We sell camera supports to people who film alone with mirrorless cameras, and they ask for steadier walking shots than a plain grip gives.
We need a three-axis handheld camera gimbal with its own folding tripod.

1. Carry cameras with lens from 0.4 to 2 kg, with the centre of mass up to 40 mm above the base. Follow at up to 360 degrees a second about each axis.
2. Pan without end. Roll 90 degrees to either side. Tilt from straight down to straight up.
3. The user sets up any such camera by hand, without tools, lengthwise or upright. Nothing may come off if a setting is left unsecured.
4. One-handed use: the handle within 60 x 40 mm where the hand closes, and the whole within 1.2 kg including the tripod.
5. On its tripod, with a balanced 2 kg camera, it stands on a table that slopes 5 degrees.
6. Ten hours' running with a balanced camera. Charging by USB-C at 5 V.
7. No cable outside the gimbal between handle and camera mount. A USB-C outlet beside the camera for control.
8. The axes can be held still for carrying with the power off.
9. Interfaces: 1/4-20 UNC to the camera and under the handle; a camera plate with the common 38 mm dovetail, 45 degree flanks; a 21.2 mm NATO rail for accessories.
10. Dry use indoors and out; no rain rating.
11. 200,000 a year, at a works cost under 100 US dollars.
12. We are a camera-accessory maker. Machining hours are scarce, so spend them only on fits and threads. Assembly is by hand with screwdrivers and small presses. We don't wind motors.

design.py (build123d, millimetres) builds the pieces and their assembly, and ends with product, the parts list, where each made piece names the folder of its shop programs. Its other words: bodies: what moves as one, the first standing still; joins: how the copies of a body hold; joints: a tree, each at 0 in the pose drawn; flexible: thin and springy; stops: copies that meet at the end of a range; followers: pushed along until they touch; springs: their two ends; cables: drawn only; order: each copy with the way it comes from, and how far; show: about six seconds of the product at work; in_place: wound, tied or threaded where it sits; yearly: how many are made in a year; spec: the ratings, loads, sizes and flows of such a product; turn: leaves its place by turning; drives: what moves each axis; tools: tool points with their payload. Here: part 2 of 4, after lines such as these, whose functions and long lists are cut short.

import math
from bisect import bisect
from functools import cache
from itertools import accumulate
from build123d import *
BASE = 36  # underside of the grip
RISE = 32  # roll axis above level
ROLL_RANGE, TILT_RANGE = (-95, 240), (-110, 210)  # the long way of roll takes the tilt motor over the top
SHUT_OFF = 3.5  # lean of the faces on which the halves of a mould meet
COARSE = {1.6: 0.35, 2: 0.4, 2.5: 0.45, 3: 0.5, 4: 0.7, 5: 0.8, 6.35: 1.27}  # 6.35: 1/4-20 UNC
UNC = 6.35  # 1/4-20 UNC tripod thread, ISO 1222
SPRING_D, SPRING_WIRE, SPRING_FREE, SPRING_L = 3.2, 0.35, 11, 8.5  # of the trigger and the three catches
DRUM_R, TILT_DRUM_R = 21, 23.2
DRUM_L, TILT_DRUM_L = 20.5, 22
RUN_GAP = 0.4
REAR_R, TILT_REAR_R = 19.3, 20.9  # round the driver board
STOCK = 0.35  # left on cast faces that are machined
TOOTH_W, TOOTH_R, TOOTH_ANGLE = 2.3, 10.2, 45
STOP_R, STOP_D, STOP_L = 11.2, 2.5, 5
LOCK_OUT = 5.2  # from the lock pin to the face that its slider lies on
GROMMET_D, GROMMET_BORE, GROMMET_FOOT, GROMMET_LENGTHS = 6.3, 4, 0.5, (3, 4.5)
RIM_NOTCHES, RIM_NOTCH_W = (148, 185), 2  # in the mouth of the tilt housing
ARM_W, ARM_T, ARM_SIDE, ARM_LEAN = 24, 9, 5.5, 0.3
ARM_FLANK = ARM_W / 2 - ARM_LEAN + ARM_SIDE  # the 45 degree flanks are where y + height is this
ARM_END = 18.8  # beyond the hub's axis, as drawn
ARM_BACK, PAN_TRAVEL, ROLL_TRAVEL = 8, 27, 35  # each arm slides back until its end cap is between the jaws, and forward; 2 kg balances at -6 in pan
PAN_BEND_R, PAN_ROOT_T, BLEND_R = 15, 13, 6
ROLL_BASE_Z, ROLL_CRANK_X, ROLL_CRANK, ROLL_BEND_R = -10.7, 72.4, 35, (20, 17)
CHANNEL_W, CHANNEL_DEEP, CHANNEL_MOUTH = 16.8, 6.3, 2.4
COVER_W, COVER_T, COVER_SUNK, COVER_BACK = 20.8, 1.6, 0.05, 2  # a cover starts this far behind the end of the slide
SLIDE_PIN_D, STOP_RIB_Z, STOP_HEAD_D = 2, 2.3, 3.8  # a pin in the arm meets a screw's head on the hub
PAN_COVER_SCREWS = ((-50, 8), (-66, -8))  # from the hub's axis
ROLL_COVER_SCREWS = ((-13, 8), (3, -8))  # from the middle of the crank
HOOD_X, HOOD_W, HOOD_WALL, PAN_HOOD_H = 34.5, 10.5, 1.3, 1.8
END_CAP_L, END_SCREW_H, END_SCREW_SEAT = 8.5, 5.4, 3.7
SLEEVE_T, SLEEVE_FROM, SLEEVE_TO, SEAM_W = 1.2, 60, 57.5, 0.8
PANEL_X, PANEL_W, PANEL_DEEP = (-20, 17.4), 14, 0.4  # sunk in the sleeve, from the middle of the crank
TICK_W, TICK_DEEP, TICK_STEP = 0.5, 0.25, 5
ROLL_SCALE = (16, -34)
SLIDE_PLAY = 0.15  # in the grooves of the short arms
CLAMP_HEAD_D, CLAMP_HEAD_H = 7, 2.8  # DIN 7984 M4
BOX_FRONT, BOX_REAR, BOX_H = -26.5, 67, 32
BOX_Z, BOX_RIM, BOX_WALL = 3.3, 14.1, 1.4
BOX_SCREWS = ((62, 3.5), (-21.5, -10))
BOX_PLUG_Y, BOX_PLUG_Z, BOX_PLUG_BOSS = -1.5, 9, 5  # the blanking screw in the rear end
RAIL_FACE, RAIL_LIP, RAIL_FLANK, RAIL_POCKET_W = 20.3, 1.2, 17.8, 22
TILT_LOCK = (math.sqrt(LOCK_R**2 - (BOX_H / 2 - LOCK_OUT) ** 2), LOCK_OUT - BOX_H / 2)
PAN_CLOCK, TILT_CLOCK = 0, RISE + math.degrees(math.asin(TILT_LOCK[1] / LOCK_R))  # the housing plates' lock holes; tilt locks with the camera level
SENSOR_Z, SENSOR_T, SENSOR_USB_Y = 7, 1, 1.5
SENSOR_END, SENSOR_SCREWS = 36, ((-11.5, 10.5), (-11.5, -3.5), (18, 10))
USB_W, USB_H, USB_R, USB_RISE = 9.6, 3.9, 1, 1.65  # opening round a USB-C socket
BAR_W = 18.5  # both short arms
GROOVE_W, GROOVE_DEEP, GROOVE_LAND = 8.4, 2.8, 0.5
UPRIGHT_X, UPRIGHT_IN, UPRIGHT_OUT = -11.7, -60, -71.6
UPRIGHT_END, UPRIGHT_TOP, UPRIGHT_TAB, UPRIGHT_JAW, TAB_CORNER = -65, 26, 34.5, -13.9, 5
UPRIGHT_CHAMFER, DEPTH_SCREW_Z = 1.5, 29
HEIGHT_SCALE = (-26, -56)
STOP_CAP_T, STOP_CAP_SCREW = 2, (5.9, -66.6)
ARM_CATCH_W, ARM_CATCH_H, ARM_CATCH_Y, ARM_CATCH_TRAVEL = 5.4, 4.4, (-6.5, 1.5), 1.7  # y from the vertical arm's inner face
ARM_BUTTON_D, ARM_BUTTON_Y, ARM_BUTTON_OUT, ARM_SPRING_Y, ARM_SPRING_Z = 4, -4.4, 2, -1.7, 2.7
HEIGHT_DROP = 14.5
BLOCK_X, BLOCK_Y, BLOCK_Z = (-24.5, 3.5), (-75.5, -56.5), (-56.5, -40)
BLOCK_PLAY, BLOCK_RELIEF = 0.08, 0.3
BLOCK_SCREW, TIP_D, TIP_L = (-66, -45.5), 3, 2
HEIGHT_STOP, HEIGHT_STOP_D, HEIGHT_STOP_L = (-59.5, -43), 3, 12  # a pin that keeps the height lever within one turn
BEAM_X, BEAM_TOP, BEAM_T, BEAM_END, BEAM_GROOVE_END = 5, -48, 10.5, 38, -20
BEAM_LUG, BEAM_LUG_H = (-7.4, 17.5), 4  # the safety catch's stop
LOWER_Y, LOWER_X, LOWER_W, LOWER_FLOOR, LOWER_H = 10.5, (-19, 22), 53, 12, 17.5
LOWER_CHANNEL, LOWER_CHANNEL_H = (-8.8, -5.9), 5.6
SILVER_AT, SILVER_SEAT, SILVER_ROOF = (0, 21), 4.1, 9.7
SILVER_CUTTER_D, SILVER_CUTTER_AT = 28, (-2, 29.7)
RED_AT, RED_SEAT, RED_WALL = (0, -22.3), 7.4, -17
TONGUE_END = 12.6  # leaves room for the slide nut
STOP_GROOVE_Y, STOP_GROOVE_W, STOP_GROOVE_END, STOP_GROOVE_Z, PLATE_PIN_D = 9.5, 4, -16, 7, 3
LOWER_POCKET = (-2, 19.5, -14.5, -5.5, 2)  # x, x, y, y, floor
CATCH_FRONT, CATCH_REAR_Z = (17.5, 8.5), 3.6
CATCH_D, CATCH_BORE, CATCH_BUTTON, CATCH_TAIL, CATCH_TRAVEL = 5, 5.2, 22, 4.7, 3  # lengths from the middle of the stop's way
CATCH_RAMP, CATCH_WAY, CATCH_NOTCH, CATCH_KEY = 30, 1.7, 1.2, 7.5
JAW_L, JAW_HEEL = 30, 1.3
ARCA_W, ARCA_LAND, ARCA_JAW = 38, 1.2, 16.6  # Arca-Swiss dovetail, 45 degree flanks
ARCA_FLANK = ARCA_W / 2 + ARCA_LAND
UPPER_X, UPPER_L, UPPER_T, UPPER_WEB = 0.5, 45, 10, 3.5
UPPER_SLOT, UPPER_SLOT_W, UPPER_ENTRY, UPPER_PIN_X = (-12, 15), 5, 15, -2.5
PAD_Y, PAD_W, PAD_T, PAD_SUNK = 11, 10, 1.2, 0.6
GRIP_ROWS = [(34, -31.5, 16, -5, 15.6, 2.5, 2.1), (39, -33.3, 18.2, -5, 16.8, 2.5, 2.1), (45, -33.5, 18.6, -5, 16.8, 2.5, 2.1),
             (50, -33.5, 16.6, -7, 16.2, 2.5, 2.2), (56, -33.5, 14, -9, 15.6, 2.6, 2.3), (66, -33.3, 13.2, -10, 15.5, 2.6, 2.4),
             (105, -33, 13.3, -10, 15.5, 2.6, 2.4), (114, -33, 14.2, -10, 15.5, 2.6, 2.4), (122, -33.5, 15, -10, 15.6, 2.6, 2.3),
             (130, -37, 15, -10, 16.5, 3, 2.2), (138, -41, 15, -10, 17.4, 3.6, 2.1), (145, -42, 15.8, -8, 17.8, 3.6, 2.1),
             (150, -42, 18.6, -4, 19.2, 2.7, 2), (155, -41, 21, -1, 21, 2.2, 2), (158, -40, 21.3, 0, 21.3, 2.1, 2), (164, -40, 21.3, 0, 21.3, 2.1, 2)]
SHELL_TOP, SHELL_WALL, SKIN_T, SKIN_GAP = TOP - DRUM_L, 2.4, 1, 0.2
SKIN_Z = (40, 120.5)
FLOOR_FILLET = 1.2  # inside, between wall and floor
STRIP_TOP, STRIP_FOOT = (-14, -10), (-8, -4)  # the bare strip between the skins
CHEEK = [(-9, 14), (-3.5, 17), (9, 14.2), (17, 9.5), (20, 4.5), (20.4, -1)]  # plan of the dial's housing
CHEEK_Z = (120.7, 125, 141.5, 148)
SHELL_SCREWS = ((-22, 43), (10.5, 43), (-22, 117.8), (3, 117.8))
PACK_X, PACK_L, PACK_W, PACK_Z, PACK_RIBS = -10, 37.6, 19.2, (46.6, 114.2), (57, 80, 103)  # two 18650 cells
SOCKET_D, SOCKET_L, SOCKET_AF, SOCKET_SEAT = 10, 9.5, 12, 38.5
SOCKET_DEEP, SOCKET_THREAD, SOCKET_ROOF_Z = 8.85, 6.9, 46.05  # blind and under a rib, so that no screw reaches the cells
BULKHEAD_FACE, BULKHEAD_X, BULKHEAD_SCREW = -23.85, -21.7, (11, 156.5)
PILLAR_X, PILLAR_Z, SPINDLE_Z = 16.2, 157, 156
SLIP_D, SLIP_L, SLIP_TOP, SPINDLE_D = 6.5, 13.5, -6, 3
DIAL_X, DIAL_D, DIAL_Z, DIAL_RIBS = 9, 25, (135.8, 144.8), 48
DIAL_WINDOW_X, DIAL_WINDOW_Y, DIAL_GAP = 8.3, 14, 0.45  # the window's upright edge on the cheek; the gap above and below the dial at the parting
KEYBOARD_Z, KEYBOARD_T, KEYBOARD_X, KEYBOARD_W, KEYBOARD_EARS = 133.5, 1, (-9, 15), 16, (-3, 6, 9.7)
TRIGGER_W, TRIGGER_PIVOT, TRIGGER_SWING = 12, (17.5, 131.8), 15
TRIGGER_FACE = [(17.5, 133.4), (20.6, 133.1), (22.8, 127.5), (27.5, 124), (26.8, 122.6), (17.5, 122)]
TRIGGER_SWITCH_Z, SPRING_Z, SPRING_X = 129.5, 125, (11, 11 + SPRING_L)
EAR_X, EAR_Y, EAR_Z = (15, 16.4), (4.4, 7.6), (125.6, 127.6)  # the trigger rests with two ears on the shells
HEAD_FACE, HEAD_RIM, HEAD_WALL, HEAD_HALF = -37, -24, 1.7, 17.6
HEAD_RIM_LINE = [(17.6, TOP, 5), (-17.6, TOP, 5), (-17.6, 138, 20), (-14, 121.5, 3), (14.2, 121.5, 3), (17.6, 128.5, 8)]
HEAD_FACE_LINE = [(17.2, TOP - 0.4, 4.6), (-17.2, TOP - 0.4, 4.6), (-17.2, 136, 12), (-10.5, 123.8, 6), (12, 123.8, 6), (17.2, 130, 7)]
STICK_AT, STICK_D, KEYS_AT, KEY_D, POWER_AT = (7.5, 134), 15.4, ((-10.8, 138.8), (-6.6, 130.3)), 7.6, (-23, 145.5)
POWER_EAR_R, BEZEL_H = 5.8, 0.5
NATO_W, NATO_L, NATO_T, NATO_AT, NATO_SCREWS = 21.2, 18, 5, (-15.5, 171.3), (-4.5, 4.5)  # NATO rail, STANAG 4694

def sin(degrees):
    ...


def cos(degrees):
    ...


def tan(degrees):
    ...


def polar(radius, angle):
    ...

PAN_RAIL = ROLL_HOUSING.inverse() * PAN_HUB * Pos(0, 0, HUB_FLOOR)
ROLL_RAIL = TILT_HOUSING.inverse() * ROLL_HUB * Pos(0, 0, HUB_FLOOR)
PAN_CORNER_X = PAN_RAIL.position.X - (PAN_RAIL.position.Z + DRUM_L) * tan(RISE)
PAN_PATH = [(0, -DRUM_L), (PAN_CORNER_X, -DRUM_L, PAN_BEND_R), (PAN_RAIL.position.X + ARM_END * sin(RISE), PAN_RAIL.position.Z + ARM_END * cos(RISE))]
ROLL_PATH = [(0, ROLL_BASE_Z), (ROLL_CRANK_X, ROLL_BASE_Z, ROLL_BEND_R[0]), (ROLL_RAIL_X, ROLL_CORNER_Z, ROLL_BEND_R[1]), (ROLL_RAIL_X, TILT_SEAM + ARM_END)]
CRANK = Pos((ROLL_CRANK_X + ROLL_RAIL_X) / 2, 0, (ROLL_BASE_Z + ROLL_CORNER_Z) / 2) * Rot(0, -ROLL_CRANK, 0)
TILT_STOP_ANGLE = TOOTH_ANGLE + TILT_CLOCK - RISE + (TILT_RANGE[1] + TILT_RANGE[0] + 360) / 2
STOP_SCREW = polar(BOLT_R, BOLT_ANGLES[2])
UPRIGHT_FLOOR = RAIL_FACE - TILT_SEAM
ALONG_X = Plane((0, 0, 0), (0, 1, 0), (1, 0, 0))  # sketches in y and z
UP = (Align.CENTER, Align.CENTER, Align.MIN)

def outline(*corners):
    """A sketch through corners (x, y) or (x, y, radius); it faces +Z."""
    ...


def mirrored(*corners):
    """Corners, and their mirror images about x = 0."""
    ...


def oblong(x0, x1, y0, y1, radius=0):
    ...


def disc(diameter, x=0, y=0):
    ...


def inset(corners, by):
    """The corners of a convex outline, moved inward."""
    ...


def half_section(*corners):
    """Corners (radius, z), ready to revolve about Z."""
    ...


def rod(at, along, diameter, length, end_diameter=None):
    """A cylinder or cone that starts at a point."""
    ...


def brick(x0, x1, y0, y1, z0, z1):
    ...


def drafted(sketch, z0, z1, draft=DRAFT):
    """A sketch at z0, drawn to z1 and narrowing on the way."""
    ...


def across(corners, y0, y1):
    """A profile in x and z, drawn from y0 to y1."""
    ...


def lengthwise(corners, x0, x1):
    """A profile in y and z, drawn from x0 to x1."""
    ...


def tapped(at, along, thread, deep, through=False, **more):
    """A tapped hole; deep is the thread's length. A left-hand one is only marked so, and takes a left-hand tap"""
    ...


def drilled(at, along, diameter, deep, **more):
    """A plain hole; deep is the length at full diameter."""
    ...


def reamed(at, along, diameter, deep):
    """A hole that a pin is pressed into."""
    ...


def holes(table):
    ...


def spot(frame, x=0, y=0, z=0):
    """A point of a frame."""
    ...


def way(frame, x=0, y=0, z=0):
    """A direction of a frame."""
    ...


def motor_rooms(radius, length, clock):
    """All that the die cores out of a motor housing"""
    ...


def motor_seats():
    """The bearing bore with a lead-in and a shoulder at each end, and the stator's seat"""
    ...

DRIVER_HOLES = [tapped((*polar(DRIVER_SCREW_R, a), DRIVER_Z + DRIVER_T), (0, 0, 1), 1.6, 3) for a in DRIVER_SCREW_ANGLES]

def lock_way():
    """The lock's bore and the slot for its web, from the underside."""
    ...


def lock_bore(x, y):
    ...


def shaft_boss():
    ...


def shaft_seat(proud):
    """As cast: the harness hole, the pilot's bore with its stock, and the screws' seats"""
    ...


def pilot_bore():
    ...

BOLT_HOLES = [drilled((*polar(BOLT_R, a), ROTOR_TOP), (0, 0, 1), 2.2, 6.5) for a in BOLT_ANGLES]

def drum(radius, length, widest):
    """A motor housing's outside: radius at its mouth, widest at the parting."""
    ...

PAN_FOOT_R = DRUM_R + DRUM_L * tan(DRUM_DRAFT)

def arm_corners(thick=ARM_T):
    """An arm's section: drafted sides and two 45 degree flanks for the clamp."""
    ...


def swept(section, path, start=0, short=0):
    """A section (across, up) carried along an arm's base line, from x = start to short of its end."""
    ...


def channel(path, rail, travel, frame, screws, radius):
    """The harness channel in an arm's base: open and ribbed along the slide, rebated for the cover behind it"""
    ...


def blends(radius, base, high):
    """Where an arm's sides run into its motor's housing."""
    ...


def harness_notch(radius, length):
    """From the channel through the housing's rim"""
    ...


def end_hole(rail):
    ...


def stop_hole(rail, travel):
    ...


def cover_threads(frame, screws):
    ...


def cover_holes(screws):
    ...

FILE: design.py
PAN_ARM_HOLES = [*DRIVER_HOLES, end_hole(PAN_RAIL), stop_hole(PAN_RAIL, PAN_TRAVEL), *cover_threads(PAN_RAIL, PAN_COVER_SCREWS)]
ROLL_ARM_HOLES = [*DRIVER_HOLES, end_hole(ROLL_RAIL), stop_hole(ROLL_RAIL, ROLL_TRAVEL), *cover_threads(CRANK, ROLL_COVER_SCREWS)]


@cache
def pan_arm_casting():
    """The roll motor's housing, an upturned root and the flat rail that the pan hub clamps."""
    root = PAN_CORNER_X - PAN_BEND_R * tan(45 - RISE / 2)
    with BuildPart() as arm:
        add(drum(DRUM_R, DRUM_L, -DRUM_L))
        loft([Pos(x, 0, -DRUM_L) * (ALONG_X * outline(*arm_corners(t))) for x, t in ((14, PAN_ROOT_T), (root, ARM_T))], ruled=True)
        add(swept(outline(*arm_corners()), PAN_PATH, root))
        add(blends(PAN_FOOT_R, -DRUM_L, ARM_SIDE + 1))
        add(channel(PAN_PATH, PAN_RAIL, PAN_TRAVEL, PAN_RAIL, PAN_COVER_SCREWS, PAN_FOOT_R), mode=Mode.SUBTRACT)
        add([*motor_rooms(REAR_R, DRUM_L, 0), harness_notch(PAN_FOOT_R, DRUM_L)], mode=Mode.SUBTRACT)
    return arm.part


def make_pan_arm():
    with BuildPart() as arm:
        add(pan_arm_casting())
        add(motor_seats(), mode=Mode.SUBTRACT)
        holes(PAN_ARM_HOLES)
    return arm.part


def roll_ticks():
    """The balance scale along both edges of the rail's face."""
    edge, places = ARM_FLANK - ARM_T + 0.5, range(ROLL_SCALE[0], ROLL_SCALE[1] - 1, -TICK_STEP)
    ticks = [brick(x - TICK_W / 2, x + TICK_W / 2, edge - (2.5 if k % 2 else 4), edge, ARM_T - TICK_DEEP, ARM_T + 1) for k, x in enumerate(places)]
    return [ROLL_RAIL * t for tick in ticks for t in (tick, tick.mirror(Plane.XZ))]


@cache
def roll_arm_casting():
    """The tilt motor's housing and a cranked arm that ends in the rail that the roll hub clamps."""
    with BuildPart() as arm:
        add(drum(TILT_DRUM_R - 0.15, TILT_DRUM_L, ROLL_BASE_Z))
        add(swept(outline(*arm_corners()), ROLL_PATH, 14))
        add(blends(TILT_DRUM_R, ROLL_BASE_Z, ARM_SIDE - 0.2))
        add(channel(ROLL_PATH, ROLL_RAIL, ROLL_TRAVEL, CRANK, ROLL_COVER_SCREWS, TILT_DRUM_R), mode=Mode.SUBTRACT)
        add([Rot(0, 0, a) * drafted(oblong(TILT_DRUM_R - 1.5, TILT_DRUM_R + 1, -RIM_NOTCH_W / 2, RIM_NOTCH_W / 2), 0, -RIM_NOTCH_W, 3) for a in RIM_NOTCHES], mode=Mode.SUBTRACT)
        add([*motor_rooms(TILT_REAR_R, TILT_DRUM_L, TILT_CLOCK), harness_notch(TILT_DRUM_R, TILT_DRUM_L), *roll_ticks()], mode=Mode.SUBTRACT)
    return arm.part


def make_roll_arm():
    with BuildPart() as arm:
        add(roll_arm_casting())
        add(motor_seats(), mode=Mode.SUBTRACT)
        holes(ROLL_ARM_HOLES)
    return arm.part


def cover_strip(path, travel, radius):
    """Bonded and screwed into the arm's rebate, it closes the channel to a box that is stiff in torsion."""
    with BuildPart() as strip:
        add(swept(outline(*mirrored((COVER_W / 2, COVER_SUNK), (COVER_W / 2 - 0.08, COVER_T))), path, 12, ARM_END + travel + COVER_BACK + 0.2))
        add(rod((0, 0, path[0][1] - 2), (0, 0, 1), 2 * radius + 0.7, 5), mode=Mode.SUBTRACT)
    return strip.part


def hood(base, top, wall=0):
    """The raised block that leads the harness behind a motor."""
    return drafted(oblong(12, HOOD_X - wall, wall - HOOD_W / 2, HOOD_W / 2 - wall, 1.8 - wall), base + 0.6 + wall, top + wall, 4)


PAN_HOOD, ROLL_HOOD = (-DRUM_L, -DRUM_L - PAN_HOOD_H), (ROLL_BASE_Z, -TILT_DRUM_L)


def cover_casting(path, travel, radius, levels, frame):
    with BuildPart() as cover:
        add([cover_strip(path, travel, radius), hood(*levels)])
        add([hood(*levels, HOOD_WALL), rod((0, 0, -30), (0, 0, 1), 2 * radius + 0.7, 25)], mode=Mode.SUBTRACT)
    with BuildPart() as turned:
        add(frame.inverse() * cover.part)
    return turned.part


def pan_cover_casting():
    return cover_casting(PAN_PATH, PAN_TRAVEL, PAN_FOOT_R, PAN_HOOD, PAN_RAIL)


def roll_cover_casting():
    return cover_casting(ROLL_PATH, ROLL_TRAVEL, TILT_DRUM_R, ROLL_HOOD, CRANK)


def make_pan_cover():
    with BuildPart() as cover:
        add(pan_cover_casting())
        holes(cover_holes(PAN_COVER_SCREWS))
    return cover.part


def make_roll_cover():
    with BuildPart() as cover:
        add(roll_cover_casting())
        holes(cover_holes(ROLL_COVER_SCREWS))
    return cover.part


def make_end_cap():
    """Ends an arm and stops it on the hub's jaws; z runs along the arm, y up from its base."""
    with BuildPart() as cap:
        add(drafted(oblong(-ARM_W / 2, ARM_W / 2, 0.1, ARM_T, 0.8), 0, END_CAP_L, 1))
        add(across([(-13, -1), (13, -1), (12.6, END_CAP_L, 5), (-12.6, END_CAP_L, 5)], -1, 10), mode=Mode.INTERSECT)
        for side in (1, -1):
            add(drafted(oblong(side * 7.2 - 3, side * 7.2 + 3, 1.9, ARM_T - 1.8, 1), -0.1, END_CAP_L - 3.9, 2), mode=Mode.SUBTRACT)
        add(lengthwise([(0, END_CAP_L - 4), (6.2, END_CAP_L), (0, END_CAP_L)], -13, 13), mode=Mode.SUBTRACT)
        add([drafted(oblong(-side * STOP_SCREW[1] - 1.9, -side * STOP_SCREW[1] + 1.9, 0.3, CHANNEL_MOUTH - 0.3), 0.1, -2, 2) for side in (1, -1)])
        add([rod((0, END_SCREW_H, -1), (0, 0, 1), 2.7, 6), rod((0, END_SCREW_H, END_SCREW_SEAT), (0, 0, 1), 4.8, 6, 5.05)], mode=Mode.SUBTRACT)
    return cap.part


def sleeve_band(thick, longer=0):
    section = [(x, y, thick + 0.3) for x, y in inset(arm_corners(), -thick)] if thick else arm_corners()
    return swept(outline(*section), ROLL_PATH, SLEEVE_FROM - longer, ARM_END + SLEEVE_TO - longer)


def sleeve_seam():
    """The interlocking joint along the sleeve's inner face."""
    turns = [(-18.5, 0), (-15, 0), (-15, 4), (-11, 4), (-11, 1.5), (-8.5, 1.5), (-8.5, -1.5), (-11, -1.5), (-11, -4.5), (-2, -4.5), (-2, -1.5), (-4.5, -1.5), (-4.5, 1.5), (-2, 1.5), (-2, 4),
             (9, 4), (9, 1.5), (6.5, 1.5), (6.5, -1.5), (9, -1.5), (9, -4.5), (14, -4.5), (14, 0), (16.5, 0)]
    h = SEAM_W / 2
    with BuildPart() as seam:
        add(swept(oblong(-h, h, ARM_T - 0.5, ARM_T + 2), ROLL_PATH, SLEEVE_FROM - 1, ARM_END + SLEEVE_TO - 1))
        add(CRANK * brick(turns[0][0], turns[-1][0], -1, 1, 5, 13), mode=Mode.SUBTRACT)
        add([CRANK * brick(min(a[0], b[0]) - h, max(a[0], b[0]) + h, min(a[1], b[1]) - h, max(a[1], b[1]) + h, ARM_T - 0.5, ARM_T + 2) for a, b in zip(turns, turns[1:])])
    return seam.part


def make_arm_sleeve():
    """The rubber guard round the roll arm's crank, with a sunk panel in its outer face."""
    with BuildPart() as sleeve:
        add(sleeve_band(SLEEVE_T))
        add([sleeve_band(0, 1), sleeve_seam()], mode=Mode.SUBTRACT)
    with BuildPart() as turned:
        add(CRANK.inverse() * sleeve.part)
        add(drafted(oblong(*PANEL_X, -PANEL_W / 2, PANEL_W / 2, 1.5), -SLEEVE_T - 0.1, PANEL_DEEP - SLEEVE_T, 20), mode=Mode.SUBTRACT)
    return turned.part


# ---- Camera mount
BOX_PLUG = Pos(BOX_REAR - (BOX_PLUG_Z - BOX_Z) * tan(1), BOX_PLUG_Y, BOX_PLUG_Z) * Rot(0, 89, 0)
BOX_HOLES = [*BOLT_HOLES, lock_bore(*TILT_LOCK), *(tapped((x, y, BOX_RIM), (0, 0, -1), 3, 6.5) for x, y in BOX_SCREWS),
             *(tapped((x, y, SENSOR_Z), (0, 0, -1), 1.6, 3.3) for x, y in SENSOR_SCREWS), tapped(spot(BOX_PLUG), way(BOX_PLUG, z=-1), 2.5, BOX_PLUG_BOSS, through=True)]


def box_plan(wall=0):
    return oblong(BOX_FRONT + wall, BOX_REAR - wall, wall - BOX_H / 2, BOX_H / 2 - wall, 1.6 - wall / 2)


def box_port():
    """The camera's USB-C socket stands in the front wall."""
    z = SENSOR_Z + SENSOR_T + USB_RISE
    return lengthwise([(SENSOR_USB_Y + a * USB_W / 2, z + b * USB_H / 2, USB_R) for a, b in ((-1, -1), (1, -1), (1, 1), (-1, 1))], BOX_FRONT - 1, BOX_FRONT + BOX_WALL + 0.5)


@cache
def tilt_box_casting():
    """The tilt motor's output: a disc, and a long tray for the sensor board."""
    spread = 180 - (TILT_RANGE[1] - TILT_RANGE[0]) / 2 - math.degrees(math.asin((TOOTH_W + STOP_D) / 2 / STOP_R))
    floor, (lock_x, lock_y) = BOX_Z + BOX_WALL, TILT_LOCK
    with BuildPart() as box:
        add(drafted(box_plan(), BOX_Z, BOX_RIM, 1))
        revolve(half_section((0, RUN_GAP), (TILT_DRUM_R - 0.55, RUN_GAP), (TILT_DRUM_R - 0.2, RUN_GAP + 0.35), (TILT_DRUM_R - 0.15, BOX_Z), (0, BOX_Z)), Axis.Z)
        add(shaft_boss())
        x, y = polar(STOP_R, spread)
        add(Rot(0, 0, TILT_STOP_ANGLE) * Solid.extrude(Pos(0, 0, -1.1) * oblong(x - STOP_D / 2, x + STOP_D / 2, -y - STOP_D / 2, y + STOP_D / 2, STOP_D / 2), (0, 0, 2)))
        add(drafted(box_plan(BOX_WALL + 0.15), BOX_RIM, floor, 2), mode=Mode.SUBTRACT)
        for x, y in BOX_SCREWS:
            add(drafted(oblong(x - 4.2, x + 4.2, y - 3.2 - 2.2 * (y < 0), y + 3.2, 2), floor - 0.1, BOX_RIM, 2))
        add(drafted(oblong(BOX_REAR - BOX_PLUG_BOSS, BOX_REAR - 0.8, BOX_PLUG_Y - 3, BOX_PLUG_Y + 4, 1), floor - 0.1, BOX_RIM - 1.2, 2))
        for x, y in SENSOR_SCREWS:
            add(drafted(disc(4, x, y), floor - 0.1, SENSOR_Z, 3))
        add(drafted(oblong(lock_x - 3.6, lock_x + 3.6, lock_y - 4.4, lock_y + 3.6, 2), floor - 0.1, BOX_RIM - 1.2, 2))
        add(brick(lock_x - 3, lock_x + 3, -30, lock_y - LOCK_OUT, 0, BOX_Z), mode=Mode.SUBTRACT)
        add([*shaft_seat(False), box_port(), *(Pos(lock_x, lock_y, 0) * s for s in lock_way())], mode=Mode.SUBTRACT)
    return box.part


def make_tilt_box():
    with BuildPart() as box:
        add(tilt_box_casting())
        add(pilot_bore(), mode=Mode.SUBTRACT)
        holes(BOX_HOLES)
    return box.part


RAIL_ROOT = BOX_RIM + RAIL_LIP


@cache
def tilt_rail_casting():
    with BuildPart() as rail:
        add(drafted(box_plan((BOX_RIM - BOX_Z) * tan(1)), BOX_RIM, RAIL_FACE))
        add(drafted(oblong(BOX_FRONT + 2, BOX_REAR - 2, -RAIL_POCKET_W / 2, RAIL_POCKET_W / 2, 2), BOX_RIM, RAIL_FACE - 1.6, 3), mode=Mode.SUBTRACT)
        for x, y in BOX_SCREWS:
            add(drafted(oblong(x - 4, x + 4, y - 3.2, y + 3.2, 2), RAIL_FACE - 1.5, BOX_RIM, 3))
            add(rod((x, y, BOX_RIM), (0, 0, 1), 3.2, RAIL_FACE - BOX_RIM, 3.5), mode=Mode.SUBTRACT)
        for y in (BOX_H / 2 - BOX_WALL - 0.95, BOX_WALL + 0.95 - BOX_H / 2):
            add(drafted(oblong(-12, 55, y - 0.7, y + 0.7), BOX_RIM, BOX_RIM - 1, 6))
    return rail.part


def make_tilt_rail():
    """The tilt box's lid, and the dovetail that the vertical arm slides on."""
    root = RAIL_FLANK - (RAIL_FACE - RAIL_ROOT)
    with BuildPart() as rail:
        add(tilt_rail_casting())
        for side in (1, -1):
            add(lengthwise([(side * root, RAIL_ROOT), (side * (root + 4), RAIL_ROOT), (side * (root + 4), RAIL_ROOT + 4)], BOX_FRONT - 1, BOX_REAR + 1), mode=Mode.SUBTRACT)
    return rail.part


SENSOR_LINE = [(BOX_FRONT + BOX_WALL + 0.6, -5.8, 0.6), (SENSOR_END, -5.8, 1), (SENSOR_END, 13.6, 1), (BOX_FRONT + BOX_WALL + 0.6, 13.6, 0.6)]


def make_sensor_board():
    """Carries the inertial sensor and the camera's socket; the harness comes up through it"""
    with BuildPart() as board:
        extrude(outline(*SENSOR_LINE), SENSOR_T)
        Hole(GROMMET_BORE / 2)
        with Locations(SENSOR_SCREWS):
            Hole(0.9)
    return board.part


def groove_corners(play=0):
    """The dovetail groove of both short arms, from the face (0) down; with play, a tongue that runs in it."""
    neck, foot = GROOVE_W / 2 - play, GROOVE_W / 2 + GROOVE_DEEP - GROOVE_LAND
    return [(neck, 0), (neck, -GROOVE_LAND - play * 0.4), (foot - 2.4 * play, play - GROOVE_DEEP)]


def upright_section():
    """The vertical arm's extrusion, in x and y."""
    half, c = BAR_W / 2, UPRIGHT_CHAMFER
    groove = [(x, UPRIGHT_IN + y) for x, y in groove_corners()]
    return mirrored(*groove[::-1], (half - 0.5, UPRIGHT_IN), (half, UPRIGHT_IN - 0.5), (half, UPRIGHT_OUT + c), (half - c, UPRIGHT_OUT))


HEIGHT_TICKS = [(z, UPRIGHT_OUT + 2.5, UPRIGHT_OUT + (4.5 if k % 2 else 6.5)) for k, z in enumerate(range(HEIGHT_SCALE[0], HEIGHT_SCALE[1] - 1, -TICK_STEP))]
ARM_POCKET = (ARM_CATCH_W / 2 + 0.15, UPRIGHT_IN + ARM_SPRING_Y - SPRING_L, UPRIGHT_END + ARM_CATCH_H + 0.15)  # half its width, its end and its roof
UPRIGHT_HOLES = [tapped((0, UPRIGHT_FLOOR, DEPTH_SCREW_Z), (0, 1, 0), 4, UPRIGHT_IN - GROOVE_DEEP - UPRIGHT_FLOOR, through=True, hand="left"),
                 *(tapped((side * STOP_CAP_SCREW[0], STOP_CAP_SCREW[1], UPRIGHT_END), (0, 0, 1), 2, 4.8) for side in (1, -1))]


def make_vertical_arm():
    """A jaw for the tilt rail at the top, a groove for the lower plate in upright shooting, the height scale, and a pocket for the catch."""
    half, jaw = BAR_W / 2, -UPRIGHT_JAW
    with BuildPart() as arm:
        extrude(Pos(0, 0, UPRIGHT_END) * outline(*upright_section()), UPRIGHT_TAB - UPRIGHT_END)
        add(lengthwise([(UPRIGHT_FLOOR, UPRIGHT_TAB), (UPRIGHT_FLOOR, -RAIL_FLANK), (UPRIGHT_FLOOR - RAIL_FLANK + jaw, -jaw), (UPRIGHT_OUT, -jaw), (UPRIGHT_OUT, UPRIGHT_TAB)], -half, half), mode=Mode.SUBTRACT)
        add(brick(-half, half, UPRIGHT_IN - GROOVE_DEEP, UPRIGHT_IN, UPRIGHT_TOP, UPRIGHT_TAB), mode=Mode.SUBTRACT)
        fillet(arm.edges().filter_by(Axis.Y).group_by(Axis.Z)[-1], TAB_CORNER)
        for z, y0, y1 in HEIGHT_TICKS:
            add(Solid.extrude(Plane((half, y0, z), (1, 0, 0), (0, 1, 0)) * outline((0, -TICK_DEEP), (0, TICK_DEEP), (-TICK_DEEP, 0)), (0, y1 - y0, 0)), mode=Mode.SUBTRACT)
            add([rod((half, y, z), (-1, 0, 0), 2 * TICK_DEEP, TICK_DEEP, 0) for y in (y0, y1)], mode=Mode.SUBTRACT)
        w, end, roof = ARM_POCKET
        extrude(Pos(0, 0, UPRIGHT_END) * oblong(-w, w, end, UPRIGHT_IN + 3, 1.5), roof - UPRIGHT_END, mode=Mode.SUBTRACT)
        holes(UPRIGHT_HOLES)
    return arm.part


def stop_cap_sinks():
    return [rod((side * STOP_CAP_SCREW[0], STOP_CAP_SCREW[1], -STOP_CAP_T), (0, 0, 1), 4.6, 1.2, 2.2) for side in (1, -1)]


def make_stop_cap():
    """Ends the vertical arm and keeps the catch in; the horizontal arm passes over it."""
    half, c, r = BAR_W / 2 - 0.15, UPRIGHT_CHAMFER, ARM_BUTTON_D / 2 + 0.1
    button = UPRIGHT_IN + ARM_BUTTON_Y
    with BuildPart() as cap:
        add(drafted(outline(*mirrored((half, UPRIGHT_IN - 0.15, 0.8), (half, UPRIGHT_OUT + 0.15 + c), (half - c, UPRIGHT_OUT + 0.15))), 0, -STOP_CAP_T, 4))
        extrude(oblong(-r, r, button - ARM_CATCH_TRAVEL - r + 0.1, button + r - 0.1, r - 0.2), -STOP_CAP_T, mode=Mode.SUBTRACT)
        add(stop_cap_sinks(), mode=Mode.SUBTRACT)
        with Locations([(side * STOP_CAP_SCREW[0], STOP_CAP_SCREW[1]) for side in (1, -1)]):
            Hole(1.1)
    return cap.part


def arm_catch_trough():
    """Open above and behind, for the spring"""
    r = SPRING_D / 2 + 0.1
    return drafted(oblong(-r - 0.05, r + 0.05, ARM_CATCH_Y[0] - 1, ARM_SPRING_Y), ARM_CATCH_H, ARM_SPRING_Z - r, 0.8)


def make_arm_catch():
    """Its tooth keeps the horizontal arm on, and gives way as that is pushed up over the ramp; the ribbed button draws it back."""
    (tail, tooth), half, end = ARM_CATCH_Y, ARM_CATCH_W / 2, -STOP_CAP_T - ARM_BUTTON_OUT
    rise = (tooth + 0.2) / tan(CATCH_RAMP)
    with BuildPart() as catch:
        add(drafted(oblong(-half, half, tail, tooth, 0.4), ARM_CATCH_H, 0.05, 0.8))
        add(lengthwise([(-0.2, 0.05), (tooth, 0.05 + rise), (tooth, 0.05)], -half, half), mode=Mode.SUBTRACT)
        add(arm_catch_trough(), mode=Mode.SUBTRACT)
        add(rod((0, ARM_BUTTON_Y, 0.1), (0, 0, -1), ARM_BUTTON_D, 0.1 - end, ARM_BUTTON_D - 0.15))
        add([lengthwise([(ARM_BUTTON_Y + y - 0.35, end), (ARM_BUTTON_Y + y, end + 0.4), (ARM_BUTTON_Y + y + 0.35, end)], -half, half) for y in (-1.1, 0, 1.1)], mode=Mode.SUBTRACT)
    return catch.part


BEAM_PLAN = [(BEAM_X + BAR_W / 2, BEAM_END, 1), (BEAM_X - BAR_W / 2, BEAM_END, 1), (BEAM_X - BAR_W / 2, -20, 12), (BLOCK_X[0] + 4, BLOCK_Y[1] - 1.5), (BLOCK_X[1] - 1.5, BLOCK_Y[1] - 1.5),
             (BLOCK_X[1] - 0.5, -48, 4), (BEAM_X + BAR_W / 2, -29, 3)]
# The bore's far wall stands clear: the screw drives the arm up the chamfer in that corner, which wedges it against the inner face
BLOCK_BORE = [(UPRIGHT_X + x, y) for x, y in ((BAR_W / 2 + BLOCK_PLAY, UPRIGHT_IN + BLOCK_PLAY), (BAR_W / 2 + BLOCK_PLAY, UPRIGHT_OUT + 1.1), (BAR_W / 2 - 1.1, UPRIGHT_OUT - BLOCK_PLAY),
                                              (1.45 - BAR_W / 2, UPRIGHT_OUT - BLOCK_PLAY), (-BAR_W / 2 - BLOCK_RELIEF, UPRIGHT_OUT + 1.45 - BLOCK_PLAY + BLOCK_RELIEF),
                                              (-BAR_W / 2 - BLOCK_RELIEF, UPRIGHT_IN + BLOCK_PLAY))]
BEAM_HOLES = [tapped((BLOCK_X[1], *BLOCK_SCREW), (-1, 0, 0), 4, BLOCK_X[1] - UPRIGHT_X - BAR_W / 2, through=True),
              reamed((BLOCK_X[1], *HEIGHT_STOP), (-1, 0, 0), HEIGHT_STOP_D, BLOCK_X[1] + 0.1)]


def catch_notch():
    """In the block's inner wall: it comes down over the tooth of the catch, and stops on it"""
    half, roof = ARM_CATCH_W / 2 + 0.7, UPRIGHT_END + ARM_CATCH_H + HEIGHT_DROP
    return drafted(oblong(UPRIGHT_X - half, UPRIGHT_X + half, UPRIGHT_IN - 1, UPRIGHT_IN + ARM_CATCH_Y[1] + 0.45, 0.5), BLOCK_Z[0], roof, 1)


@cache
def horizontal_arm_casting():
    """A block round the vertical arm and a cranked beam, hollow underneath."""
    under = BEAM_TOP - BEAM_T
    block = oblong(*BLOCK_X, *BLOCK_Y, 2)
    with BuildPart() as arm:
        add(drafted(outline(*BEAM_PLAN), BEAM_TOP, under, 2))
        add([drafted(block, BEAM_TOP, z) for z in BLOCK_Z])
        add(drafted(oblong(BEAM_X + BEAM_LUG[0] - 1.2, BEAM_X + BEAM_LUG[0] + 1.2, BEAM_LUG[1] - 2, BEAM_LUG[1] + 2, 0.5), BEAM_TOP, BEAM_TOP + BEAM_LUG_H, 2))
        bore = outline(*inset(BLOCK_BORE, 0.25))
        add([*(drafted(bore, z, BEAM_TOP) for z in BLOCK_Z), catch_notch()], mode=Mode.SUBTRACT)
        w = GROOVE_W / 2 - STOCK
        add(drafted(oblong(BEAM_X - w, BEAM_X + w, BEAM_GROOVE_END - w, BEAM_END + 6, w - 0.1), BEAM_TOP, BEAM_TOP - GROOVE_DEEP + STOCK, 3), mode=Mode.SUBTRACT)
        add(drafted(oblong(BEAM_X - 6.6, BEAM_X + 6.6, -24, BEAM_END - 2.5, 2.5), under, BEAM_TOP - GROOVE_DEEP - 1.8, 3), mode=Mode.SUBTRACT)
        add(drafted(outline((BEAM_X + 6.3, -26.5, 1.5), (BEAM_X - 9.3, -26.5, 1.5), (BLOCK_X[0] + 9, -53.5, 1.5), (BLOCK_X[1] - 3.8, -53.5, 1.5), (BLOCK_X[1] - 3, -47, 4)), under, BEAM_TOP - 2, 3), mode=Mode.SUBTRACT)
        add(rod((BEAM_X + RED_AT[0], LOWER_Y + RED_AT[1], under), (0, 0, 1), CLAMP_HEAD_D + 0.9, BEAM_T, CLAMP_HEAD_D + 0.3), mode=Mode.SUBTRACT)  # for the red lever's screw
    return arm.part


BEAM_CUTTER_D = 12  # the dovetail cutter's round end stops the lower plate


def make_horizontal_arm():
    floor, side = BEAM_TOP - GROOVE_DEEP, GROOVE_W / 2 + GROOVE_DEEP - GROOVE_LAND - BEAM_CUTTER_D / 2
    around = lambda r: oblong(BEAM_X - side - r, BEAM_X + side + r, BEAM_GROOVE_END - r, BEAM_END + 10, r)
    with BuildPart() as arm:
        add(horizontal_arm_casting())
        extrude(Pos(0, 0, BLOCK_Z[0]) * outline(*BLOCK_BORE), BLOCK_Z[1] - BLOCK_Z[0], mode=Mode.SUBTRACT)
        add(drafted(around(BEAM_CUTTER_D / 2), floor, BEAM_TOP, 45), mode=Mode.SUBTRACT)
        extrude(Pos(0, 0, floor) * oblong(BEAM_X - GROOVE_W / 2, BEAM_X + GROOVE_W / 2, BEAM_GROOVE_END - GROOVE_W / 2, BEAM_END + 10, 3.2), GROOVE_DEEP, mode=Mode.SUBTRACT)
        holes(BEAM_HOLES)
    return arm.part


def lower_section():
    """The lower plate's extrusion, in x and z: a dovetail tongue, and a channel for the catch's stop."""
    (x0, x1), (c0, c1) = LOWER_X, LOWER_CHANNEL
    tongue = groove_corners(SLIDE_PLAY)
    return [(x0, 1), (x0 + 1, 0), (c0, 0), (c0, LOWER_CHANNEL_H), (c1, LOWER_CHANNEL_H), (c1, 0), *((-x, z) for x, z in tongue), *tongue[::-1], (x1 - 1, 0), (x1, 1),
            (x1, LOWER_H - 1), (x1 - 1, LOWER_H), (x0 + 2, LOWER_H), (x0, LOWER_H - 2)]


NUT_COLLAR_D, NUT_COLLAR_H, NUT_L = 6.2, 1.6, 10
NUT_PIN_AT, NUT_PIN_L, NUT_PIN_OUT = (SILVER_AT[0], SILVER_AT[1] - NUT_L / 2), 5, 2.4  # keeps the nut in line while the plate is off its arm
# A catch's place in the lower plate: the origin in the stop's way, x as it is pushed, its notch open toward z
CATCH_PLACES = (Location(Plane((CATCH_FRONT[0], STOP_GROOVE_Y, CATCH_FRONT[1]), (0, -1, 0), (0, 0, 1))), Location(Plane((BEAM_LUG[0], 0, CATCH_REAR_Z), (1, 0, 0), (0, 0, -1))))
CATCH_PIN_L, CATCH_PIN_SUNK = 10, (CATCH_FRONT[1] - 0.2, LOWER_FLOOR - CATCH_REAR_Z - 0.2)


def catch_holes(place, face, sunk):
    """The key pin's hole, the catch's bore and the spring's seat, from a face that far before the stop's way"""
    mouth, push = spot(place, -face), way(place, 1)
    return [reamed(spot(place, -CATCH_KEY, 0, -sunk - 0.2), way(place, z=1), SLIDE_PIN_D, sunk + 0.2),
            drilled(mouth, push, CATCH_BORE, face + CATCH_TAIL + CATCH_TRAVEL + 0.3), drilled(mouth, push, SPRING_D + 0.2, face + CATCH_TAIL + SPRING_L)]


LOWER_HOLES = [drilled((*SILVER_AT, SILVER_SEAT), (0, 0, -1), 4.3, SILVER_SEAT), drilled((*RED_AT, LOWER_FLOOR), (0, 0, -1), 4.3, 5),
               *catch_holes(CATCH_PLACES[0], LOWER_W / 2 - STOP_GROOVE_Y, CATCH_PIN_SUNK[0]), *catch_holes(CATCH_PLACES[1], BEAM_LUG[0] - LOWER_X[0], CATCH_PIN_SUNK[1]),
               reamed((*NUT_PIN_AT, 0), (0, 0, 1), SLIDE_PIN_D, NUT_PIN_L - NUT_PIN_OUT)]

def make_lower_plate():
    """Slides in the groove of either short arm, and clamps the upper plate between a fixed and a loose jaw."""
    (x0, x1), half = LOWER_X, LOWER_W / 2
    cutter = SILVER_CUTTER_D / 2
    with BuildPart() as plate:
        add(across(lower_section(), -half, half))
        add(lengthwise([(ARCA_FLANK, LOWER_FLOOR), (ARCA_JAW, LOWER_FLOOR + ARCA_FLANK - ARCA_JAW), (ARCA_JAW, LOWER_H), (-half, LOWER_H), (-half, LOWER_FLOOR - 1),
                        (JAW_HEEL + 0.1 - half, LOWER_FLOOR - 1), (JAW_HEEL + 0.1 - half, LOWER_FLOOR)], x0, x1), mode=Mode.SUBTRACT)
        extrude(Pos(0, 0, LOWER_POCKET[4]) * oblong(*LOWER_POCKET[:4], 3.5), LOWER_H, mode=Mode.SUBTRACT)
        w = STOP_GROOVE_W / 2
        extrude(Pos(0, 0, STOP_GROOVE_Z) * oblong(STOP_GROOVE_END, x1 + 5, STOP_GROOVE_Y - w, STOP_GROOVE_Y + w, 1.5), LOWER_FLOOR - STOP_GROOVE_Z, mode=Mode.SUBTRACT)
        x, y = SILVER_CUTTER_AT
        extrude(Pos(0, 0, SILVER_SEAT) * oblong(x0 - 40, x + cutter, y - cutter, y + cutter, cutter), SILVER_ROOF - SILVER_SEAT, mode=Mode.SUBTRACT)
        add(rod((*SILVER_AT, SILVER_SEAT), (0, 0, 1), CLAMP_HEAD_D + 0.5, LOWER_H), mode=Mode.SUBTRACT)
        add([brick(-8, 8, TONGUE_END, half, -4, 0), brick(-8, 8, -half, RED_WALL, -4, 0), brick(x0, x1, -half, RED_WALL, 0, RED_SEAT)], mode=Mode.SUBTRACT)
        add(rod((*SILVER_AT, 0), (0, 0, 1), NUT_COLLAR_D + 0.3, NUT_COLLAR_H + 0.4), mode=Mode.SUBTRACT)
        holes(LOWER_HOLES)
    return plate.part


def catch_way():
    """The notch that a stop passes once the catch is pushed in; the side that the stop enters by is a ramp"""
    r = CATCH_D / 2 + 0.2
    ramp = lambda y: CATCH_WAY - (CATCH_D / 2 - y) * tan(CATCH_RAMP)
    return drafted(outline((-CATCH_WAY - CATCH_TRAVEL, -r), (ramp(-r), -r), (ramp(r), r), (-CATCH_WAY - CATCH_TRAVEL, r)), -CATCH_NOTCH, r, -0.8)


def make_catch():
    """A push button that keeps a plate from sliding out, and clicks as it goes in; a pin in its slot keys and stops it."""
    r, slot = CATCH_D / 2, SLIDE_PIN_D / 2
    with BuildPart() as catch:
        revolve(outline((-CATCH_BUTTON, 0), (CATCH_TAIL, 0), (CATCH_TAIL, r - 0.3), (CATCH_TAIL - 0.3, r), (0.4 - CATCH_BUTTON, r), (-CATCH_BUTTON, r - 0.4)), Axis.X)
        add(catch_way(), mode=Mode.SUBTRACT)
        extrude(oblong(-CATCH_KEY - CATCH_TRAVEL - slot, slot - CATCH_KEY, -slot - 0.1, slot + 0.1, slot - 0.1), r, both=True, mode=Mode.SUBTRACT)
    return catch.part


NUT_HOLES = [tapped((0, 0, NUT_COLLAR_H), (0, 0, -1), 4, NUT_COLLAR_H + GROOVE_DEEP - 0.2, through=True, hand="left")]


def slide_nut_blank():
    top, under = -0.3, 0.2 - GROOVE_DEEP
    neck, foot = GROOVE_W / 2 - 0.15, GROOVE_W / 2 - GROOVE_LAND - under - 0.35
    with BuildPart() as nut:
        add(across(mirrored((neck, top), (neck, 0.15 - GROOVE_LAND), (foot, under + 0.35), (foot, under)), -NUT_L / 2, NUT_L / 2))
        add(rod((0, -NUT_L / 2, -4), (0, 0, 1), SLIDE_PIN_D + 0.2, 4), mode=Mode.SUBTRACT)
        add(rod((0, 0, top), (0, 0, 1), NUT_COLLAR_D, NUT_COLLAR_H - top))
        add(rod((0, 0, -4), (0, 0, 1), 3, 8), mode=Mode.SUBTRACT)
    return nut.part


def make_slide_nut():
    """Drawn up under the groove's lips by the lower plate's lever"""
    with BuildPart() as nut:
        add(slide_nut_blank())
        holes(NUT_HOLES)
    return nut.part


JAW_HOLES = [tapped((0, 0, LOWER_H - LOWER_FLOOR), (0, 0, -1), 4, LOWER_H - LOWER_FLOOR - 0.4, through=True)]


def plate_jaw_blank():
    """The screw's axis is the origin, z = 0 the lower plate's floor."""
    top, back = LOWER_H - LOWER_FLOOR, -LOWER_W / 2 - RED_AT[1]
    toe, wall = -ARCA_JAW - RED_AT[1], -ARCA_W / 2 - 0.15 - RED_AT[1]
    with BuildPart() as jaw:
        add(lengthwise([(toe, top), (toe, ARCA_FLANK - ARCA_JAW), (wall, ARCA_LAND - 0.15), (wall - 0.02, 0.4), (back + JAW_HEEL, 0.4), (back + JAW_HEEL - 0.05, -1), (back + 0.1, -1), (back, top)], -JAW_L / 2, JAW_L / 2))
        add(drafted(oblong(-JAW_L / 2, JAW_L / 2, back - 1, toe + 1), top, -2, 0.8), mode=Mode.INTERSECT)
        add(rod((0, 0, -2), (0, 0, 1), 3, 9), mode=Mode.SUBTRACT)
    return jaw.part


def make_plate_jaw():
    with BuildPart() as jaw:
        add(plate_jaw_blank())
        holes(JAW_HOLES)
    return jaw.part


def upper_section():
    """The upper plate's extrusion, in y and z: Arca-Swiss flanks, two beds for the pads, a channel for the screw's head."""
    half, neck, top, bed = ARCA_W / 2, ARCA_JAW - 0.5, UPPER_T, UPPER_T - PAD_SUNK
    return mirrored((6.6, top - UPPER_WEB), (6.6, 0), (half - 0.4, 0), (half, 0.4), (half, ARCA_LAND), (neck, ARCA_FLANK - neck), (neck, 6), (half - 0.8, 8), (half - 0.8, top - 0.6), (half - 1.4, top),
                    (PAD_Y + PAD_W / 2 + 0.1, top), (PAD_Y + PAD_W / 2 + 0.1, bed), (PAD_Y - PAD_W / 2 - 0.1, bed), (PAD_Y - PAD_W / 2 - 0.1, top))


UPPER_HOLES = [tapped((UPPER_ENTRY, 0, UPPER_T), (0, 0, -1), UNC, UPPER_WEB, through=True, pitch=COARSE[UNC]), reamed((UPPER_PIN_X, STOP_GROOVE_Y, 0), (0, 0, 1), PLATE_PIN_D, 5.2)]


def make_upper_plate():
    """The camera screw goes in through the tapped hole and is captive in the slot."""
    w = UPPER_SLOT_W / 2
    with BuildPart() as plate:
        add(lengthwise(upper_section(), -UPPER_L / 2, UPPER_L / 2))
        extrude(oblong(UPPER_SLOT[0] - w, UPPER_SLOT[1] + w, -w, w, w), UPPER_T, mode=Mode.SUBTRACT)
        holes(UPPER_HOLES)
    return plate.part


def make_plate_pad():
    with BuildPart() as pad:
        extrude(oblong(1.5 - UPPER_L / 2, UPPER_L / 2 - 1.5, -PAD_W / 2, PAD_W / 2, 2), PAD_T)
    return pad.part


SIDE_RAIL_HOLES = [drilled((x, 0, NATO_T), (0, 0, -1), 2.7, NATO_T + 0.5, countersink=5.7) for x in NATO_SCREWS]


def side_rail_section():
    half = NATO_W / 2
    return mirrored((half - 2.8, 0), (half, 2.8), (half, 3.2), (half - 1.8, NATO_T))


def make_side_rail():
    with BuildPart() as rail:
        add(lengthwise(side_rail_section(), -NATO_L / 2, NATO_L / 2))
        holes(SIDE_RAIL_HOLES)
    return rail.part


# ---- Grip
def even(rows, count=34):
    """Rows at even steps, on curves that pass through the given ones and never overshoot them."""
    steps = [b[0] - a[0] for a, b in zip(rows, rows[1:])]
    rates = [[(v - u) / h for u, v in zip(a, b)] for a, b, h in zip(rows, rows[1:], steps)]
    slopes = [rates[0], *([2 * p * q / (p + q) if p * q > 0 else 0 for p, q in zip(a, b)] for a, b in zip(rates, rates[1:])), rates[-1]]
    out = []
    for i in range(count):
        s, k = i * sum(steps) / (count - 1), 0
        while k < len(steps) - 1 and s > steps[k]:
            s, k = s - steps[k], k + 1
        t, h = s / steps[k], steps[k]
        out.append([(1 + 2 * t) * (1 - t) ** 2 * a + t * (1 - t) ** 2 * h * p + t * t * (3 - 2 * t) * b + t * t * (t - 1) * h * q for a, b, p, q in zip(rows[k], rows[k + 1], slopes[k], slopes[k + 1])])
    return out


def grip_section(z, rear, front, widest, half, n_rear, n_front, past):
    """The left half of the grip at one height; it starts past the parting and leans in from there, for draft."""
    fine, lean = [], tan(2) * half
    for k in range(401):
        reach, n = (front - widest, n_front) if k < 200 else (widest - rear, n_rear)
        rise = abs(sin(k * 0.45)) ** (2 / n) if 0 < k < 400 else 0
        fine.append(Vector(widest + (reach - lean * rise) * math.copysign(abs(cos(k * 0.45)) ** (2 / n), cos(k * 0.45)), (half + past) * rise - past, z))
    run = [0, *accumulate((b - a).length for a, b in zip(fine, fine[1:]))]
    spots = [(bisect(run, s := run[-1] * k / 14) - 1, s) for k in range(1, 14)]
    points = [fine[0], *(fine[i] + (fine[i + 1] - fine[i]) * ((s - run[i]) / (run[i + 1] - run[i])) for i, s in spots), fine[-1]]
    ends = [Vector(-lean, side * half).normalized() * (run[-1] / 14) for side in (1, -1)]
    return Wire([Edge.make_spline(points, ends, parameters=list(range(15)), scale=False), Edge.make_line(points[-1], points[0])])


@cache
def grip_body(depth=0.0):
    """The left half of the grip, or what lies that deep under its skin."""
    rows, sections = even(GRIP_ROWS), []
    for k, (z, rear, front, widest, half, *full) in enumerate(rows):
        a, b = rows[max(k - 1, 0)], rows[min(k + 1, len(rows) - 1)]
        wall = lambda i: depth * math.hypot(1, (b[i] - a[i]) / (b[0] - a[0]))
        longer = depth * 0.2 * ((k == len(rows) - 1) - (k == 0))
        sections.append(grip_section(z + longer, rear + wall(1), front - wall(2), widest, half - wall(4), *full, 0.3 + depth * 0.15))
    return Solid.make_loft(sections)


def cheek(depth=0.0):
    """The faceted housing of dial and trigger, left half."""
    plan = [(CHEEK[0][0], -9), *CHEEK, (CHEEK[-1][0], -9)]
    levels = zip(CHEEK_Z, (7, 0, 0, 6.5), (depth, depth * 0.6, -depth * 0.6, -depth))
    return Solid.make_loft([(Pos(0, 0, z + up) * outline(*((x - back * (x > 0) * x / 20, y - back * y / 34) for x, y in inset(plan, depth)))).outer_wire() for z, back, up in levels], True)


def skin_field(front, gap=0.0):
    """Where a rubber skin lies, seen from the side."""
    (z0, z1), out = SKIN_Z, 1 if front else -1
    corners = [(STRIP_FOOT[front] + out * gap, z0 + gap, 2.5), (out * 45, z0 + gap), (out * 45, z1 - gap), (STRIP_TOP[front] + out * gap, z1 - gap, 2.5)]
    return across(corners, -3, 25)


def skin(front):
    with BuildPart() as half:
        add(grip_body())
        add(skin_field(front, SKIN_GAP), mode=Mode.INTERSECT)
        add(grip_body(SKIN_T), mode=Mode.SUBTRACT)
        add(brick(-50, 50, -9, 0, 0, 200), mode=Mode.SUBTRACT)
        mirror(about=Plane.XZ)
    return half.part


def make_front_skin():
    return skin(True)


def make_rear_skin():
    return skin(False)


def from_wall(sketch, to=0.0, draft=0.7):
    """A rib or boss (a sketch in x and z, at its root) that stands from the left wall toward the parting."""
    return Location(Plane.XZ) * drafted(sketch, -21, -to, draft)


def from_parting(sketch, to, draft=1.0):
    """A pocket (a sketch in x and z) that goes from the parting into the left half."""
    return Location(Plane.XZ) * drafted(sketch, 1, -to, draft)


def dial_window():
    """Its upright edge leans toward the parting, for the mould's shut-off."""
    ends = [(y, DIAL_WINDOW_X + (DIAL_WINDOW_Y - y) * tan(SHUT_OFF), DIAL_GAP + y * tan(1)) for y in (-1, 21)]
    return Solid.make_loft([(Pos(0, y, 0) * (Plane.XZ * oblong(x, 30, DIAL_Z[0] - gap, DIAL_Z[1] + gap, 0.8))).outer_wire() for y, x, gap in ends], True)


def trigger_window():
    """Its step stops the trigger before the switch bottoms, and a pocket beside it takes the ear"""
    low, high = TRIGGER_FACE[-1][1], TRIGGER_FACE[0][1] + 0.6
    stop = TRIGGER_PIVOT[0] - (TRIGGER_PIVOT[1] - low) * sin(TRIGGER_SWING) - 0.13
    window = from_parting(outline((stop, low - 0.7), (30, low - 0.7), (30, high), (13, high), (13, low + 1), (stop, low + 1)), TRIGGER_W / 2 + 0.3)
    return window.fuse(from_parting(oblong(12.5, EAR_X[1] + 0.1, EAR_Z[0] - 0.5, EAR_Z[1] + 1.4), EAR_Y[1] + 0.4, 0.7))


def head_opening():
    foot, chin = HEAD_RIM_LINE[3][1], HEAD_FACE_LINE[3][1]
    slope = (chin - foot) / (HEAD_RIM - HEAD_FACE - 0.8)
    return across([(HEAD_RIM, foot - 0.1), (HEAD_RIM, 170), (-50, 170), (-50, foot - 0.1 + slope * (HEAD_RIM + 50))], -5, 25)


def floor_cut(z):
    """All below z, with draft from the parting."""
    return lengthwise([(-5, z - 0.06), (25, z + 0.3), (25, 20), (-5, 20)], -50, 50)


def shell_ribs(boss_d):
    """What stands inside both shells"""
    grown = 21 * tan(0.7)
    level = lambda x0, x1, z, t=1.0, to=-1: from_wall(oblong(x0, x1, z - t / 2 - grown, z + t / 2 + grown), to)
    upright = lambda x, z0, z1, t, to: from_wall(oblong(x - t / 2 - grown, x + t / 2 + grown, z0, z1), to)
    ears, flat = KEYBOARD_EARS, SOCKET_AF / 2 + 0.8
    with BuildPart() as ribs:
        add([level(-45, 30, z) for z in PACK_RIBS])
        extrude(Pos(0, 0, PACK_Z[0]) * oblong(PACK_X - PACK_L / 2 - 0.2, PACK_X + PACK_L / 2 + 0.2, -PACK_W / 2 - 0.1, PACK_W / 2 + 0.1, PACK_W / 2 + 0.1), PACK_Z[1] - PACK_Z[0], mode=Mode.SUBTRACT)
        add([from_wall(disc(boss_d + 2 * grown, x, z), -1) for x, z in SHELL_SCREWS])
        add([level(-flat, flat, SOCKET_ROOF_Z, 0.8), *(upright(side * flat, BASE + 1, SOCKET_ROOF_Z + 0.65, 1.4, -1) for side in (1, -1))])
        add(from_wall(oblong(ears[0] - 1.7, ears[1] + 1.7, KEYBOARD_Z - 1.4, KEYBOARD_Z + KEYBOARD_T + 1.25), KEYBOARD_W / 2 + 0.3))
        add(from_wall(oblong(BULKHEAD_FACE - grown / 2, BULKHEAD_X + 0.05, BULKHEAD_SCREW[1] - 3.6, SHELL_TOP - 0.3), BULKHEAD_SCREW[0] - 4))
        add(from_wall(disc(4.8, PILLAR_X, PILLAR_Z), 2.6))
        add(level(-3, 3, SPINDLE_Z, 1.8))
        add(from_wall(disc(4.8, *TRIGGER_PIVOT), TRIGGER_W / 2 + 0.3))
        add(upright(SPRING_X[0] - 0.7, SPRING_Z - 3.5, SPRING_Z + 1.6, 1.4, -1))
    with BuildPart() as room:
        add([grip_body(1.7), cheek(1.2)])
    with BuildPart() as trimmed:
        add(ribs.part)
        add(room.part, mode=Mode.INTERSECT)
    return trimmed.part


@cache
def bare_shell():
    """The left half's wall, with the beds of both skins."""
    with BuildPart() as beds:
        add([skin_field(True), skin_field(False)])
        add(grip_body(SKIN_T), mode=Mode.SUBTRACT)
    with BuildPart() as room:
        add(grip_body(SHELL_WALL))
        add(lengthwise([(-12, SOCKET_SEAT - 0.14), (25, SOCKET_SEAT + 0.3), (25, 20), (-12, 20)], -50, 50), mode=Mode.SUBTRACT)
        fillet(room.faces().sort_by(Axis.Z)[0].edges().sort_by(SortBy.LENGTH)[-1], FLOOR_FILLET)
        add([cheek(SHELL_WALL - 0.3), rod((DIAL_X, 0, DIAL_Z[0] - 0.4), (0, 0, 1), DIAL_D + 0.9, DIAL_Z[1] - DIAL_Z[0] + 0.8)])
    with BuildPart() as wall:
        add(grip_body())
        add(beds.part, mode=Mode.SUBTRACT)
        add(cheek())
        add(room.part, mode=Mode.SUBTRACT)
    return wall.part


def bulkhead_pin():
    return rod((HEAD_RIM - 1, *BULKHEAD_SCREW), (1, 0, 0), 2.8, 4)


def shell(boss_d):
    """A left-handed shell without its screw holes."""
    ears = KEYBOARD_EARS
    with BuildPart() as part:
        add(bare_shell())
        add(shell_ribs(boss_d))
        add([brick(-50, 50, -12, 0, 0, 200), brick(-50, 50, -5, 30, SHELL_TOP, 200), floor_cut(BASE), head_opening()], mode=Mode.SUBTRACT)
        add([dial_window(), trigger_window(), bulkhead_pin()], mode=Mode.SUBTRACT)
        add([rod((0, 0, BASE - 1), (0, 0, 1), SOCKET_D + 0.1, SOCKET_SEAT - BASE + 2), rod((0, 0, SPINDLE_Z - 2), (0, 0, 1), SPINDLE_D + 0.3, 4)], mode=Mode.SUBTRACT)
        add(from_parting(oblong(ears[0] - 0.3, ears[1] + 0.3, KEYBOARD_Z - 0.2, KEYBOARD_Z + KEYBOARD_T + 0.16), ears[2] + 0.1, 0.7), mode=Mode.SUBTRACT)
        add([rod((PILLAR_X, 0, PILLAR_Z), (0, 1, 0), 2.05, 5.3), rod((TRIGGER_PIVOT[0], 0, TRIGGER_PIVOT[1]), (0, 1, 0), 2.6, TRIGGER_W / 2 + 1.9)], mode=Mode.SUBTRACT)
    return part.part


def make_left_shell():
    with BuildPart() as part:
        add(shell(4.6))
        for x, z in SHELL_SCREWS:
            add(rod((x, -1, z), (0, 1, 0), 4.2, 1.5, 4.5))
            add(rod((x, -1, z), (0, 1, 0), 1.8, 9.5, 1.65), mode=Mode.SUBTRACT)
    return part.part


def power_ear(gap=0.0):
    """The control head's ear round the power key; its top slopes so that the head can swing in."""
    (x, z), r, back = POWER_AT, POWER_EAR_R + gap, HEAD_RIM - 0.5 - gap
    return [(back, z - r), (x + r, z - r, r), (x + r, z + r * tan(30), r), (back, z + r * tan(30) + (x + r - back) * tan(30))]


def screw_wells():
    return [rod((x, 3, z), (0, 1, 0), 4.4, 16, 4.8) for x, z in SHELL_SCREWS]


def make_right_shell():
    """The left one mirrored, with wells for the screws and a notch for the power key."""
    with BuildPart() as part:
        add(shell(6.5))
        add(screw_wells(), mode=Mode.SUBTRACT)
        for x, z in SHELL_SCREWS:
            add([rod((x, -1, z), (0, 1, 0), 2.4, 5), rod((x, 0, z), (0, 1, 0), 4.5, 1.1, 4.3)], mode=Mode.SUBTRACT)
        add(across(power_ear(0.25), 10, 22), mode=Mode.SUBTRACT)
        mirror(about=Plane.XZ, mode=Mode.REPLACE)
    return part.part


def make_base_socket():
    """1/4-20 UNC; its hexagon is keyed between the shells."""
    low = SOCKET_SEAT - BASE + 0.25
    with BuildPart() as socket:
        with BuildSketch(Plane.XY.offset(low)):
            RegularPolygon(SOCKET_AF / 2, 6, major_radius=False)
        extrude(amount=SOCKET_L - low)
        Cylinder(SOCKET_D / 2, low, align=UP)
        Cylinder(UNC / 2, SOCKET_THREAD, align=UP, mode=Mode.SUBTRACT)
        Cylinder((UNC - COARSE[UNC]) / 2, SOCKET_DEEP, align=UP, mode=Mode.SUBTRACT)
    return socket.part


def head_body(wall=0.0, past=0.0):
    """The control head's outside, or the room in it."""
    face, rim = inset(HEAD_FACE_LINE, wall), inset(HEAD_RIM_LINE, wall)
    levels = [(HEAD_FACE + wall, face), (HEAD_RIM + past, rim)] if wall else [(HEAD_FACE, inset(face, 0.7)), (HEAD_FACE + 0.8, face), (HEAD_RIM, rim)]
    return Solid.make_loft([(Pos(x, 0, 0) * (ALONG_X * outline(*corners))).outer_wire() for x, corners in levels], True)
